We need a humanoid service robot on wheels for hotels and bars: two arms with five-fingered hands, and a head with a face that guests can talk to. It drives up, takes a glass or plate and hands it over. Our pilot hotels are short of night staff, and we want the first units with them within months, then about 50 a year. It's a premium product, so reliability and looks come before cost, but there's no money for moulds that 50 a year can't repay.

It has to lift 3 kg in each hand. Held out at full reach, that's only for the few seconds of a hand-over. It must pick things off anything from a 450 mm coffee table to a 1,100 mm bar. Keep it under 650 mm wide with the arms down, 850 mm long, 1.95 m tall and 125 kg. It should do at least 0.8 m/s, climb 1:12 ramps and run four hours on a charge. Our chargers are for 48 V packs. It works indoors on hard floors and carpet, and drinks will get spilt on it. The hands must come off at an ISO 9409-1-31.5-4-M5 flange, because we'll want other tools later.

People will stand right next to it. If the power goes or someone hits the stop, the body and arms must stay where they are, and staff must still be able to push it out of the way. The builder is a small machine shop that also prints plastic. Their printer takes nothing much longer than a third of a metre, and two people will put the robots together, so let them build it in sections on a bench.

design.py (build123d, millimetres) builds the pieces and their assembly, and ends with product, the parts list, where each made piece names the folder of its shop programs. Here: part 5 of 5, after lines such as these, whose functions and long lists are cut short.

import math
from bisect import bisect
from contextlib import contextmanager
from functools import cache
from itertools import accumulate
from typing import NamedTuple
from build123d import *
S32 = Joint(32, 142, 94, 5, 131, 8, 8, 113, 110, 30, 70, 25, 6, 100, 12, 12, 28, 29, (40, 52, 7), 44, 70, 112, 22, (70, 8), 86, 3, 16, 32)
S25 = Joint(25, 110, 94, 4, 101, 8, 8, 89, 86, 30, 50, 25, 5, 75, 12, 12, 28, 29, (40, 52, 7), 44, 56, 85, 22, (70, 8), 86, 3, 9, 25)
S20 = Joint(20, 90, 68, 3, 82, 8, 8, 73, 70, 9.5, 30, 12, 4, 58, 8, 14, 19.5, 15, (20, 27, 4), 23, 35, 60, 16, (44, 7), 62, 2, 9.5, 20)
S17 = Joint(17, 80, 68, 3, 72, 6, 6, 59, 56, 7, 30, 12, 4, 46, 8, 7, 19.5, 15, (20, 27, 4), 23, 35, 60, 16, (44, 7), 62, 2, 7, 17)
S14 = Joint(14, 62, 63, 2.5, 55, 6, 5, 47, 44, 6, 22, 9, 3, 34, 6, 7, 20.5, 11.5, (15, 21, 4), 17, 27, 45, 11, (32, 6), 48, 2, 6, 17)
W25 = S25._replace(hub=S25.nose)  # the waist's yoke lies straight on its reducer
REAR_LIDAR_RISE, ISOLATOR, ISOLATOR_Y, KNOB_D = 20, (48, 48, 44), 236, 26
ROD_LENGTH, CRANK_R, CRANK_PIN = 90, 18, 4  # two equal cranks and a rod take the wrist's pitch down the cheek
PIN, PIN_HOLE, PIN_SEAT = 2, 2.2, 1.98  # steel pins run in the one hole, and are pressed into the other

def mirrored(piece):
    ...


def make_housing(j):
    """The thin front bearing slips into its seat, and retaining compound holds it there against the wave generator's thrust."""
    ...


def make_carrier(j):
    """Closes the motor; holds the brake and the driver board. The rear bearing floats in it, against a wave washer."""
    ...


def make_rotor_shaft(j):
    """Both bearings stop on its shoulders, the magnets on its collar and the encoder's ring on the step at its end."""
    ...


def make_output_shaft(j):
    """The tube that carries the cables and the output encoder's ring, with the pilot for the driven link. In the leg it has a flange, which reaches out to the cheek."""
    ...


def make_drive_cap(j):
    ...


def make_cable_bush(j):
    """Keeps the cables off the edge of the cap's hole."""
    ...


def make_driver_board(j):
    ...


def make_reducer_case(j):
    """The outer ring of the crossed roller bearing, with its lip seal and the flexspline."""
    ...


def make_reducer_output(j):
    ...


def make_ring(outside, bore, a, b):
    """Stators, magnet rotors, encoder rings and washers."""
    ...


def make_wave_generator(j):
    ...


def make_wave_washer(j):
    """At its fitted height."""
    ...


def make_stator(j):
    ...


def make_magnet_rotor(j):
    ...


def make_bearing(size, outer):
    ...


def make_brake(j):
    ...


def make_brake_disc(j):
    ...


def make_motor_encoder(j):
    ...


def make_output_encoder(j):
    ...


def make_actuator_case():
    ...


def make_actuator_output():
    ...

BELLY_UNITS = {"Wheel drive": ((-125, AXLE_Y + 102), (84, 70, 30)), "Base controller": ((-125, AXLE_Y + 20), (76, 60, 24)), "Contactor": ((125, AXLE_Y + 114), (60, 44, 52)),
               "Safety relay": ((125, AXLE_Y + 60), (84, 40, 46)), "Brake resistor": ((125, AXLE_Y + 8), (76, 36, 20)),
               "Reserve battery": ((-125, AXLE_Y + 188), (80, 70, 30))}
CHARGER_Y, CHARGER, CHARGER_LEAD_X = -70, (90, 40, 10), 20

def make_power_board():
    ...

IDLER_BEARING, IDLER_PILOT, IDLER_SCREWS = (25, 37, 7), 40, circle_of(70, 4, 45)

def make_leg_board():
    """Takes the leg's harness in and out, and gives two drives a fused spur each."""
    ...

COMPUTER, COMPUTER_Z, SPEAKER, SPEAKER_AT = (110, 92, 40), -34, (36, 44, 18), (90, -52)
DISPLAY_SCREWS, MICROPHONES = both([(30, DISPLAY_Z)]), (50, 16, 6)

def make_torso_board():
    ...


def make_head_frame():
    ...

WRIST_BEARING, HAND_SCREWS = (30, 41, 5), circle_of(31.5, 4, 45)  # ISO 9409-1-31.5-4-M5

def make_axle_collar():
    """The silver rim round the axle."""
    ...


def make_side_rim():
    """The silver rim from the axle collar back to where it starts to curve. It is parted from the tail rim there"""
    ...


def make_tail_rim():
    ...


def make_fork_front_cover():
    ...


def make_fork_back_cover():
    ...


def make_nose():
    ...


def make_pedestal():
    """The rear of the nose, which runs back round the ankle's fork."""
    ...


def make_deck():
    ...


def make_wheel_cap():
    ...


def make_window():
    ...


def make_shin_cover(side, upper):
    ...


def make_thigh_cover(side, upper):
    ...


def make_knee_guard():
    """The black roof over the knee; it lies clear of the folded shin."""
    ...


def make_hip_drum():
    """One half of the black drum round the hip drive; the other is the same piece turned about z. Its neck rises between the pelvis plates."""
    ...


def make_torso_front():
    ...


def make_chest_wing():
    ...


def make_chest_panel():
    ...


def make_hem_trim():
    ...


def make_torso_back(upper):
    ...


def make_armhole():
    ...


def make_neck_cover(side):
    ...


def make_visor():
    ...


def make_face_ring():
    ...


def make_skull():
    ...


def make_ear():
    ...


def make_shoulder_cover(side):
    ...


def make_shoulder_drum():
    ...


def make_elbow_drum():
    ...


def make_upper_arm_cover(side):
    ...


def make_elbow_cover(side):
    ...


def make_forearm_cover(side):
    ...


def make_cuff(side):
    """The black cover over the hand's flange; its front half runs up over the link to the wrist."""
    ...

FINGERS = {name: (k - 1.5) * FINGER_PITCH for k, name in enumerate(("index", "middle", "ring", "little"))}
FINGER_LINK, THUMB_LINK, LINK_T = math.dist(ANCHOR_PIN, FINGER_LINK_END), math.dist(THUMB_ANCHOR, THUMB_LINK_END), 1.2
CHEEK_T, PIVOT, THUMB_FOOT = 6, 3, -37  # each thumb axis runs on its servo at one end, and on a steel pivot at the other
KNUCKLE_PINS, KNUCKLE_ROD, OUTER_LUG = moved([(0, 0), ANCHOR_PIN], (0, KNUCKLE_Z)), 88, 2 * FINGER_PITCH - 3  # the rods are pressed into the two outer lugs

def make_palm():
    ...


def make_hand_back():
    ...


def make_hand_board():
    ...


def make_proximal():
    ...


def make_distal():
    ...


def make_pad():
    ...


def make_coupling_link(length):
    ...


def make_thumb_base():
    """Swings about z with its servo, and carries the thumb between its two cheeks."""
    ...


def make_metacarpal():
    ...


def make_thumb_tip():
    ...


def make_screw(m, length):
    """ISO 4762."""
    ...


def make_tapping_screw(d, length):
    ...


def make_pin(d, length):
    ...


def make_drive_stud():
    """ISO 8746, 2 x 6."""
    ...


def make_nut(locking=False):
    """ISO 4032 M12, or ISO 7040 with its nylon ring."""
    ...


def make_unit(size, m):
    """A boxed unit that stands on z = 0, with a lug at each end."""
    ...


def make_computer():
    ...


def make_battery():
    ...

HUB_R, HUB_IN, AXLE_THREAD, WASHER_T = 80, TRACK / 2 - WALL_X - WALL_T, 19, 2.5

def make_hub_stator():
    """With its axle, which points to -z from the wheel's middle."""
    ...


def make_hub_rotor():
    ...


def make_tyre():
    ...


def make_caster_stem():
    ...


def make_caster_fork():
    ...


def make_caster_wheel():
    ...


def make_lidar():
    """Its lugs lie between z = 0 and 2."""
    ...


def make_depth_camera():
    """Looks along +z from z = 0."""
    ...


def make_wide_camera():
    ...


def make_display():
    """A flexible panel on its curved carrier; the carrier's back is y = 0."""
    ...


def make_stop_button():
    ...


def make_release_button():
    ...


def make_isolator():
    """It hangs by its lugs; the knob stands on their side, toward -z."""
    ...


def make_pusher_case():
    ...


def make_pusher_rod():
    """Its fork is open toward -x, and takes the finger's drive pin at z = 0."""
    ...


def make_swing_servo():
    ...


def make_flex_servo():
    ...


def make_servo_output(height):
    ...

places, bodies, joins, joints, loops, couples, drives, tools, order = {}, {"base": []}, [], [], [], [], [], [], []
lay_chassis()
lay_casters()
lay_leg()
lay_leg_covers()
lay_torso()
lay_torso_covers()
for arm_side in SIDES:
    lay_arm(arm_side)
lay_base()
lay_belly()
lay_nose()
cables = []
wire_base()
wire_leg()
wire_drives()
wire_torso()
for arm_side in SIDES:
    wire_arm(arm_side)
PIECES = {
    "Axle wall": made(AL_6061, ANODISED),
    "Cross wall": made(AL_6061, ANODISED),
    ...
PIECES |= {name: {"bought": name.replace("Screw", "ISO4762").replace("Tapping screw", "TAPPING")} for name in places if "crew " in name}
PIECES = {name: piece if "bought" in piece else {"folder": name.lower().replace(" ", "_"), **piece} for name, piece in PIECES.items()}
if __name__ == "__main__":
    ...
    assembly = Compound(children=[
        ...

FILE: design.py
        *[at * make_rotor_shaft(S20) for at in places["Rotor shaft 20"]],  # Rotor shaft 20
        *[at * make_driver_board(S20) for at in places["Driver board 20"]],  # Driver board 20
        *[at * make_drive_cap(S20) for at in places["Cap 20"]],  # Cap 20
        *[at * make_housing(S17) for at in places["Housing 17"]],  # Housing 17
        *[at * make_carrier(S17) for at in places["Carrier 17"]],  # Carrier 17
        *[at * make_output_shaft(S17) for at in places["Output shaft 17"]],  # Output shaft 17
        *[at * make_drive_cap(S17) for at in places["Cap 17"]],  # Cap 17
        *[at * make_housing(S14) for at in places["Housing 14"]],  # Housing 14
        *[at * make_carrier(S14) for at in places["Carrier 14"]],  # Carrier 14
        *[at * make_output_shaft(S14) for at in places["Output shaft 14"]],  # Output shaft 14
        *[at * make_rotor_shaft(S14) for at in places["Rotor shaft 14"]],  # Rotor shaft 14
        *[at * make_driver_board(S14) for at in places["Driver board 14"]],  # Driver board 14
        *[at * make_drive_cap(S14) for at in places["Cap 14"]],  # Cap 14
        *[at * make_power_board() for at in places["Power board"]],  # Power board
        *[at * make_leg_board() for at in places["Leg board"]],  # Leg board
        *[at * make_torso_board() for at in places["Torso board"]],  # Torso board
        *[at * make_hand_board() for at in places["Hand board"]],  # Hand board
        *[at * make_axle_collar() for at in places["Left axle collar"]],  # Left axle collar
        *[at * mirrored(make_axle_collar()) for at in places["Right axle collar"]],  # Right axle collar
        *[at * make_side_rim() for at in places["Left side rim"]],  # Left side rim
        *[at * mirrored(make_side_rim()) for at in places["Right side rim"]],  # Right side rim
        *[at * make_tail_rim() for at in places["Left tail rim"]],  # Left tail rim
        *[at * mirrored(make_tail_rim()) for at in places["Right tail rim"]],  # Right tail rim
        *[at * make_deck() for at in places["Left deck"]],  # Left deck
        *[at * mirrored(make_deck()) for at in places["Right deck"]],  # Right deck
        *[at * make_nose() for at in places["Nose"]],  # Nose
        *[at * make_pedestal() for at in places["Pedestal"]],  # Pedestal
        *[at * make_fork_front_cover() for at in places["Fork front cover"]],  # Fork front cover
        *[at * make_fork_back_cover() for at in places["Left fork back cover"]],  # Left fork back cover
        *[at * mirrored(make_fork_back_cover()) for at in places["Right fork back cover"]],  # Right fork back cover
        *[at * make_wheel_cap() for at in places["Wheel cap"]],  # Wheel cap
        *[at * make_window() for at in places["Window"]],  # Window
        *[at * make_shin_cover(-1, 0) for at in places["Shin lower front cover"]],  # Shin lower front cover
        *[at * make_thigh_cover(-1, 0) for at in places["Thigh lower front cover"]],  # Thigh lower front cover
        *[at * make_shin_cover(-1, 1) for at in places["Shin upper front cover"]],  # Shin upper front cover
        *[at * make_thigh_cover(-1, 1) for at in places["Thigh upper front cover"]],  # Thigh upper front cover
        *[at * make_neck_cover(-1) for at in places["Neck cover front"]],  # Neck cover front
        *[at * make_shoulder_cover(-1) for at in places["Left shoulder front cover"]],  # Left shoulder front cover
        *[at * mirrored(make_shoulder_cover(-1)) for at in places["Right shoulder front cover"]],  # Right shoulder front cover
        *[at * make_upper_arm_cover(-1) for at in places["Upper arm front cover"]],  # Upper arm front cover
        *[at * make_elbow_cover(-1) for at in places["Elbow front cover"]],  # Elbow front cover
        *[at * make_forearm_cover(-1) for at in places["Forearm cover A"]],  # Forearm cover A
        *[at * make_cuff(-1) for at in places["Left cuff front"]],  # Left cuff front
        *[at * mirrored(make_cuff(-1)) for at in places["Right cuff front"]],  # Right cuff front
        *[at * make_shin_cover(1, 0) for at in places["Shin lower back cover"]],  # Shin lower back cover
        *[at * make_thigh_cover(1, 0) for at in places["Thigh lower back cover"]],  # Thigh lower back cover
        *[at * make_shin_cover(1, 1) for at in places["Shin upper back cover"]],  # Shin upper back cover
        *[at * make_thigh_cover(1, 1) for at in places["Thigh upper back cover"]],  # Thigh upper back cover
        *[at * make_neck_cover(1) for at in places["Neck cover back"]],  # Neck cover back
        *[at * make_shoulder_cover(1) for at in places["Left shoulder back cover"]],  # Left shoulder back cover
        *[at * mirrored(make_shoulder_cover(1)) for at in places["Right shoulder back cover"]],  # Right shoulder back cover
        *[at * make_upper_arm_cover(1) for at in places["Upper arm back cover"]],  # Upper arm back cover
        *[at * make_elbow_cover(1) for at in places["Elbow back cover"]],  # Elbow back cover
        *[at * make_forearm_cover(1) for at in places["Forearm cover B"]],  # Forearm cover B
        *[at * make_cuff(1) for at in places["Left cuff back"]],  # Left cuff back
        *[at * mirrored(make_cuff(1)) for at in places["Right cuff back"]],  # Right cuff back
        *[at * make_knee_guard() for at in places["Knee guard"]],  # Knee guard
        *[at * make_hip_drum() for at in places["Hip drum"]],  # Hip drum
        *[at * make_hem_trim() for at in places["Hem trim"]],  # Hem trim
        *[at * make_face_ring() for at in places["Face ring"]],  # Face ring
        *[at * make_skull() for at in places["Skull"]],  # Skull
        *[at * make_head_frame() for at in places["Head frame"]],  # Head frame
        *[at * make_shoulder_drum() for at in places["Shoulder drum"]],  # Shoulder drum
        *[at * make_elbow_drum() for at in places["Elbow drum"]],  # Elbow drum
        *[at * make_metacarpal() for at in places["Metacarpal"]],  # Metacarpal
        *[at * make_torso_front() for at in places["Torso front"]],  # Torso front
        *[at * make_chest_wing() for at in places["Left chest wing"]],  # Left chest wing
        *[at * mirrored(make_chest_wing()) for at in places["Right chest wing"]],  # Right chest wing
        *[at * make_torso_back(0) for at in places["Torso lower back"]],  # Torso lower back
        *[at * make_torso_back(1) for at in places["Torso upper back"]],  # Torso upper back
        *[at * make_chest_panel() for at in places["Chest panel"]],  # Chest panel
        *[at * make_armhole() for at in places["Armhole plate"]],  # Armhole plate
        *[at * make_visor() for at in places["Visor"]],  # Visor
        *[at * make_ear() for at in places["Left ear"]],  # Left ear
        *[at * mirrored(make_ear()) for at in places["Right ear"]],  # Right ear
        *[at * make_palm() for at in places["Left palm"]],  # Left palm
        *[at * mirrored(make_palm()) for at in places["Right palm"]],  # Right palm
        *[at * make_thumb_base() for at in places["Left thumb base"]],  # Left thumb base
        *[at * mirrored(make_thumb_base()) for at in places["Right thumb base"]],  # Right thumb base
        *[at * make_thumb_tip() for at in places["Left thumb tip"]],  # Left thumb tip
        *[at * mirrored(make_thumb_tip()) for at in places["Right thumb tip"]],  # Right thumb tip
        *[at * make_hand_back() for at in places["Hand back"]],  # Hand back
        *[at * make_proximal() for at in places["Proximal phalanx"]],  # Proximal phalanx
        *[at * make_distal() for at in places["Distal phalanx"]],  # Distal phalanx
        *[at * make_pad() for at in places["Finger pad"]],  # Finger pad
        *[at * make_coupling_link(FINGER_LINK) for at in places["Finger link"]],  # Finger link
        *[at * make_coupling_link(THUMB_LINK) for at in places["Thumb link"]],  # Thumb link
        *[at * make_reducer_case(S32) for at in places["Reducer 32-120 case"]],  # Reducer 32-120 case
        *[at * make_reducer_output(S32) for at in places["Reducer 32-120 output"]],  # Reducer 32-120 output
        *[at * make_wave_generator(S32) for at in places["Reducer 32-120 wave generator"]],  # Reducer 32-120 wave generator
        *[at * make_reducer_case(S25) for at in places["Reducer 25-120 case"]],  # Reducer 25-120 case
        *[at * make_reducer_output(S25) for at in places["Reducer 25-120 output"]],  # Reducer 25-120 output
        *[at * make_wave_generator(S25) for at in places["Reducer 25-120 wave generator"]],  # Reducer 25-120 wave generator
        *[at * make_reducer_case(W25) for at in places["Reducer 25-160 case"]],  # Reducer 25-160 case
        *[at * make_reducer_output(W25) for at in places["Reducer 25-160 output"]],  # Reducer 25-160 output
        *[at * make_wave_generator(W25) for at in places["Reducer 25-160 wave generator"]],  # Reducer 25-160 wave generator
        *[at * make_reducer_case(S20) for at in places["Reducer 20-160 case"]],  # Reducer 20-160 case
        *[at * make_reducer_output(S20) for at in places["Reducer 20-160 output"]],  # Reducer 20-160 output
        *[at * make_wave_generator(S20) for at in places["Reducer 20-160 wave generator"]],  # Reducer 20-160 wave generator
        *[at * make_reducer_case(S20) for at in places["Reducer 20-100 case"]],  # Reducer 20-100 case
        *[at * make_reducer_output(S20) for at in places["Reducer 20-100 output"]],  # Reducer 20-100 output
        *[at * make_wave_generator(S20) for at in places["Reducer 20-100 wave generator"]],  # Reducer 20-100 wave generator
        *[at * make_reducer_case(S17) for at in places["Reducer 17-120 case"]],  # Reducer 17-120 case
        *[at * make_reducer_output(S17) for at in places["Reducer 17-120 output"]],  # Reducer 17-120 output
        *[at * make_wave_generator(S17) for at in places["Reducer 17-120 wave generator"]],  # Reducer 17-120 wave generator
        *[at * make_reducer_case(S14) for at in places["Reducer 17-100 case"]],  # Reducer 17-100 case
        *[at * make_reducer_output(S14) for at in places["Reducer 17-100 output"]],  # Reducer 17-100 output
        *[at * make_wave_generator(S14) for at in places["Reducer 17-100 wave generator"]],  # Reducer 17-100 wave generator
        *[at * make_stator(S32) for at in places["Stator 32"]],  # Stator 32
        *[at * make_magnet_rotor(S32) for at in places["Magnet rotor 32"]],  # Magnet rotor 32
        *[at * make_stator(S25) for at in places["Stator 25"]],  # Stator 25
        *[at * make_magnet_rotor(S25) for at in places["Magnet rotor 25"]],  # Magnet rotor 25
        *[at * make_stator(S20) for at in places["Stator 20"]],  # Stator 20
        *[at * make_magnet_rotor(S20) for at in places["Magnet rotor 20"]],  # Magnet rotor 20
        *[at * make_stator(S14) for at in places["Stator 14"]],  # Stator 14
        *[at * make_magnet_rotor(S14) for at in places["Magnet rotor 14"]],  # Magnet rotor 14
        *[at * make_brake(S32) for at in places["Brake 32"]],  # Brake 32
        *[at * make_brake_disc(S32) for at in places["Brake 32 disc"]],  # Brake 32 disc
        *[at * make_motor_encoder(S32) for at in places["Motor encoder ring 32"]],  # Motor encoder ring 32
        *[at * make_output_encoder(S32) for at in places["Output encoder ring 32"]],  # Output encoder ring 32
        *[at * make_bearing(S32.bearing, True) for at in places["Bearing 6808 outer ring"]],  # Bearing 6808 outer ring
        *[at * make_bearing(S32.bearing, False) for at in places["Bearing 6808 inner ring"]],  # Bearing 6808 inner ring
        *[at * make_brake(S20) for at in places["Brake 20"]],  # Brake 20
        *[at * make_brake_disc(S20) for at in places["Brake 20 disc"]],  # Brake 20 disc
        *[at * make_motor_encoder(S20) for at in places["Motor encoder ring 20"]],  # Motor encoder ring 20
        *[at * make_output_encoder(S20) for at in places["Output encoder ring 20"]],  # Output encoder ring 20
        *[at * make_bearing(S20.bearing, True) for at in places["Bearing 6704 outer ring"]],  # Bearing 6704 outer ring
        *[at * make_bearing(S20.bearing, False) for at in places["Bearing 6704 inner ring"]],  # Bearing 6704 inner ring
        *[at * make_brake(S14) for at in places["Brake 14"]],  # Brake 14
        *[at * make_brake_disc(S14) for at in places["Brake 14 disc"]],  # Brake 14 disc
        *[at * make_motor_encoder(S14) for at in places["Motor encoder ring 14"]],  # Motor encoder ring 14
        *[at * make_output_encoder(S14) for at in places["Output encoder ring 14"]],  # Output encoder ring 14
        *[at * make_bearing(S14.bearing, True) for at in places["Bearing 6702 outer ring"]],  # Bearing 6702 outer ring
        *[at * make_bearing(S14.bearing, False) for at in places["Bearing 6702 inner ring"]],  # Bearing 6702 inner ring
        *[at * make_wave_washer(S32) for at in places["Wave washer 6808"]],  # Wave washer 6808
        *[at * make_wave_washer(S20) for at in places["Wave washer 6704"]],  # Wave washer 6704
        *[at * make_wave_washer(S14) for at in places["Wave washer 6702"]],  # Wave washer 6702
        *[at * make_bearing(IDLER_BEARING, True) for at in places["Bearing 6805 outer ring"]],  # Bearing 6805 outer ring
        *[at * make_bearing(WRIST_BEARING, True) for at in places["Wrist bearing outer ring"]],  # Wrist bearing outer ring
        *[at * make_bearing(IDLER_BEARING, False) for at in places["Bearing 6805 inner ring"]],  # Bearing 6805 inner ring
        *[at * make_bearing(WRIST_BEARING, False) for at in places["Wrist bearing inner ring"]],  # Wrist bearing inner ring
        *[at * make_actuator_case() for at in places["Wrist actuator"]],  # Wrist actuator
        *[at * make_actuator_output() for at in places["Wrist actuator output"]],  # Wrist actuator output
        *[at * make_actuator_case() for at in places["Neck actuator"]],  # Neck actuator
        *[at * make_actuator_output() for at in places["Neck actuator output"]],  # Neck actuator output
        *[at * make_hub_stator() for at in places["Hub motor stator"]],  # Hub motor stator
        *[at * make_hub_rotor() for at in places["Hub motor rotor"]],  # Hub motor rotor
        *[at * make_tyre() for at in places["Tyre"]],  # Tyre
        *[at * make_caster_stem() for at in places["Caster stem"]],  # Caster stem
        *[at * make_caster_fork() for at in places["Caster fork"]],  # Caster fork
        *[at * make_caster_wheel() for at in places["Caster wheel"]],  # Caster wheel
        *[at * make_battery() for at in places["Battery"]],  # Battery
        *[at * make_unit(BELLY_UNITS["Wheel drive"][1], 4) for at in places["Wheel drive"]],  # Wheel drive
        *[at * make_unit(BELLY_UNITS["Base controller"][1], 4) for at in places["Base controller"]],  # Base controller
        *[at * make_unit(BELLY_UNITS["Contactor"][1], 4) for at in places["Contactor"]],  # Contactor
        *[at * make_unit(BELLY_UNITS["Safety relay"][1], 4) for at in places["Safety relay"]],  # Safety relay
        *[at * make_unit(BELLY_UNITS["Brake resistor"][1], 4) for at in places["Brake resistor"]],  # Brake resistor
        *[at * make_unit(BELLY_UNITS["Reserve battery"][1], 4) for at in places["Reserve battery"]],  # Reserve battery
        *[at * make_unit(CHARGER, 4) for at in places["Charging contacts"]],  # Charging contacts
        *[at * make_unit(SPEAKER, 3) for at in places["Speaker"]],  # Speaker
        *[at * make_unit(MICROPHONES, 3) for at in places["Microphone array"]],  # Microphone array
        *[at * make_computer() for at in places["Computer"]],  # Computer
        *[at * make_lidar() for at in places["Lidar"]],  # Lidar
        *[at * make_depth_camera() for at in places["Depth camera"]],  # Depth camera
        *[at * make_wide_camera() for at in places["Wide-angle camera"]],  # Wide-angle camera
        *[at * make_display() for at in places["Display"]],  # Display
        *[at * make_stop_button() for at in places["Stop button"]],  # Stop button
        *[at * make_ring(22, 16, 0, 4) for at in places["Stop button nut"]],  # Stop button nut
        *[at * make_release_button() for at in places["Release button"]],  # Release button
        *[at * make_ring(22, 16, 0, 4) for at in places["Release button nut"]],  # Release button nut
        *[at * make_isolator() for at in places["Main isolator"]],  # Main isolator
        *[at * make_cable_bush(S20) for at in places["Cable bush 20"]],  # Cable bush 20
        *[at * make_cable_bush(S14) for at in places["Cable bush 14"]],  # Cable bush 14
        *[at * make_pusher_case() for at in places["Finger actuator"]],  # Finger actuator
        *[at * make_pusher_rod() for at in places["Finger actuator rod"]],  # Finger actuator rod
        *[at * make_swing_servo() for at in places["Swing servo"]],  # Swing servo
        *[at * make_servo_output(3.5) for at in places["Swing servo output"]],  # Swing servo output
        *[at * make_flex_servo() for at in places["Flex servo"]],  # Flex servo
        *[at * make_servo_output(5.5) for at in places["Flex servo output"]],  # Flex servo output
        *[at * make_pin(2, 5) for at in places["Dowel 2"]],  # Dowel 2
        *[at * make_pin(3, 8) for at in places["Dowel 3"]],  # Dowel 3
        *[at * make_pin(4, 10) for at in places["Dowel 4"]],  # Dowel 4
        *[at * make_pin(CRANK_PIN, 8) for at in places["Crank pin"]],  # Crank pin
        *[at * make_pin(PIN, 6) for at in places["Pin 2x6"]],  # Pin 2x6
        *[at * make_pin(PIN, 8) for at in places["Pin 2x8"]],  # Pin 2x8
        *[at * make_pin(PIN, 14) for at in places["Pin 2x14"]],  # Pin 2x14
        *[at * make_pin(PIN, KNUCKLE_ROD) for at in places["Pin 2x88"]],  # Pin 2x88
        *[at * make_pin(PIVOT, 8) for at in places["Thumb pivot"]],  # Thumb pivot
        *[at * make_drive_stud() for at in places["Link stud"]],  # Link stud
        *[at * make_nut() for at in places["Nut M12"]],  # Nut M12
        *[at * make_nut(True) for at in places["Lock nut M12"]],  # Lock nut M12
        *[at * make_ring(24, 13, 0, WASHER_T) for at in places["Washer M12"]],  # Washer M12
        *[at * make_ring(7, 3.2, 0, 0.5) for at in places["Washer M3"]],  # Washer M3
        *[at * make_ring(4.6, 3, -6, 0) for at in places["Insert M3"]],  # Insert M3
        *[at * make_ring(6, 3.2, 0, 5) for at in places["Spacer 5"]],  # Spacer 5
        *[at * make_ring(6, 3.2, 0, 8) for at in places["Spacer 8"]],  # Spacer 8
        *[at * make_ring(6, 3.2, 0, REAR_LIDAR_RISE) for at in places["Spacer 20"]],  # Spacer 20
        *[at * make_screw(2, 6) for at in places["Screw M2x6"]],  # Screw M2x6
        *[at * make_screw(2, 16) for at in places["Screw M2x16"]],  # Screw M2x16
        *[at * make_screw(2, 18) for at in places["Screw M2x18"]],  # Screw M2x18
        *[at * make_screw(2.5, 6) for at in places["Screw M2.5x6"]],  # Screw M2.5x6
        *[at * make_screw(2.5, 8) for at in places["Screw M2.5x8"]],  # Screw M2.5x8
        *[at * make_screw(2.5, 28) for at in places["Screw M2.5x28"]],  # Screw M2.5x28
        *[at * make_screw(2.5, 30) for at in places["Screw M2.5x30"]],  # Screw M2.5x30
        *[at * make_screw(3, 5) for at in places["Screw M3x5"]],  # Screw M3x5
        *[at * make_screw(3, 8) for at in places["Screw M3x8"]],  # Screw M3x8
        *[at * make_screw(3, 10) for at in places["Screw M3x10"]],  # Screw M3x10
        *[at * make_screw(3, 12) for at in places["Screw M3x12"]],  # Screw M3x12
        *[at * make_screw(3, 16) for at in places["Screw M3x16"]],  # Screw M3x16
        *[at * make_screw(3, 20) for at in places["Screw M3x20"]],  # Screw M3x20
        *[at * make_screw(3, 28) for at in places["Screw M3x28"]],  # Screw M3x28
        *[at * make_screw(3, 30) for at in places["Screw M3x30"]],  # Screw M3x30
        *[at * make_screw(3, 35) for at in places["Screw M3x35"]],  # Screw M3x35
        *[at * make_screw(4, 8) for at in places["Screw M4x8"]],  # Screw M4x8
        *[at * make_screw(4, 10) for at in places["Screw M4x10"]],  # Screw M4x10
        *[at * make_screw(4, 12) for at in places["Screw M4x12"]],  # Screw M4x12
        *[at * make_screw(4, 14) for at in places["Screw M4x14"]],  # Screw M4x14
        *[at * make_screw(4, 16) for at in places["Screw M4x16"]],  # Screw M4x16
        *[at * make_screw(4, 18) for at in places["Screw M4x18"]],  # Screw M4x18
        *[at * make_screw(4, 28) for at in places["Screw M4x28"]],  # Screw M4x28
        *[at * make_screw(4, 40) for at in places["Screw M4x40"]],  # Screw M4x40
        *[at * make_screw(4, 45) for at in places["Screw M4x45"]],  # Screw M4x45
        *[at * make_screw(5, 14) for at in places["Screw M5x14"]],  # Screw M5x14
        *[at * make_screw(5, 18) for at in places["Screw M5x18"]],  # Screw M5x18
        *[at * make_screw(5, 35) for at in places["Screw M5x35"]],  # Screw M5x35
        *[at * make_screw(5, 40) for at in places["Screw M5x40"]],  # Screw M5x40
        *[at * make_screw(5, 45) for at in places["Screw M5x45"]],  # Screw M5x45
        *[at * make_screw(6, 20) for at in places["Screw M6x20"]],  # Screw M6x20
        *[at * make_screw(6, 22) for at in places["Screw M6x22"]],  # Screw M6x22
        *[at * make_screw(6, 28) for at in places["Screw M6x28"]],  # Screw M6x28
        *[at * make_tapping_screw(2.2, 6.5) for at in places["Tapping screw 2.2x6.5"]],  # Tapping screw 2.2x6.5
        *[at * make_tapping_screw(2.2, 9.5) for at in places["Tapping screw 2.2x9.5"]],  # Tapping screw 2.2x9.5
        *[at * make_tapping_screw(2.2, 13) for at in places["Tapping screw 2.2x13"]],  # Tapping screw 2.2x13
        *[at * make_tapping_screw(2.9, 6.5) for at in places["Tapping screw 2.9x6.5"]],  # Tapping screw 2.9x6.5
        *[at * make_tapping_screw(2.9, 9.5) for at in places["Tapping screw 2.9x9.5"]],  # Tapping screw 2.9x9.5
        *[at * make_tapping_screw(2.9, 13) for at in places["Tapping screw 2.9x13"]],  # Tapping screw 2.9x13
        *[at * make_tapping_screw(2.9, 16) for at in places["Tapping screw 2.9x16"]],  # Tapping screw 2.9x16
        *[at * make_tapping_screw(2.9, 19) for at in places["Tapping screw 2.9x19"]],  # Tapping screw 2.9x19
    ])

    AT_REST = {drive["joint"]: 0 for drive in drives if "wheel" not in drive["joint"]}
    GRASP = {f"left {finger}": 28 for finger in FINGERS} | {"left thumb": -20}
    product = {
        "name": "Wheeled humanoid service robot",
        "yearly": 50,
        "pieces": PIECES,
        "bodies": bodies,
        "joins": joins,
        "joints": joints,
        "loops": loops,
        "couples": couples,
        "drives": drives,
        "tools": tools,
        "rolls": {"along": [0, -1, 0], "wheels": [["left wheel", "Tyre-1"], ["right wheel", "Tyre-2"], ["left caster wheel", "Caster wheel-1"], ["right caster wheel", "Caster wheel-2"]]},
        "cables": cables,
        "order": order,
        "show": [
            {"move": AT_REST | {"roll": 300, "neck yaw": 25, "left elbow": 60, "right elbow": 30, "left thumb": -40}, "seconds": 1.2},
            {"move": {"ankle": 40, "knee": 75, "hip": 45, "waist pitch": 5, "neck pitch": 20, "left shoulder pitch": 50, "left shoulder roll": 10, "left elbow": 50, "left forearm": -10,
                      "left wrist pitch": -10, "left wrist roll": -10, "right shoulder pitch": -15}, "seconds": 1.6},
            {"move": GRASP | {"left wrist roll": 5}, "seconds": 0.6},
            {"move": {"ankle": 10, "knee": 20, "hip": 10, "waist pitch": 0, "waist yaw": -35, "neck yaw": -15, "neck pitch": 0, "left shoulder pitch": 25, "left elbow": 70, "left upper arm": -15,
                      "left forearm": 0, "right shoulder pitch": 40, "right shoulder roll": 45, "right upper arm": 40, "right elbow": 110, "right forearm": 60}, "seconds": 1.6},
            {"move": {"waist yaw": 0, "neck yaw": 0, "left shoulder pitch": 55, "left elbow": 35, "right wrist pitch": 25, "right wrist roll": 15, "right thumb swing": 80}, "seconds": 1.2},
            {"move": {"ankle": 0, "knee": 0, "hip": 0, "waist roll": 10, "neck pitch": 12, "right upper arm": 15, "right wrist pitch": -25} | {f"right {finger}": -12 for finger in FINGERS}, "seconds": 0.8},
        ],
        "spec": {"grams": 110000, "size": [558, 740, 1740], "volts": 48},
    }
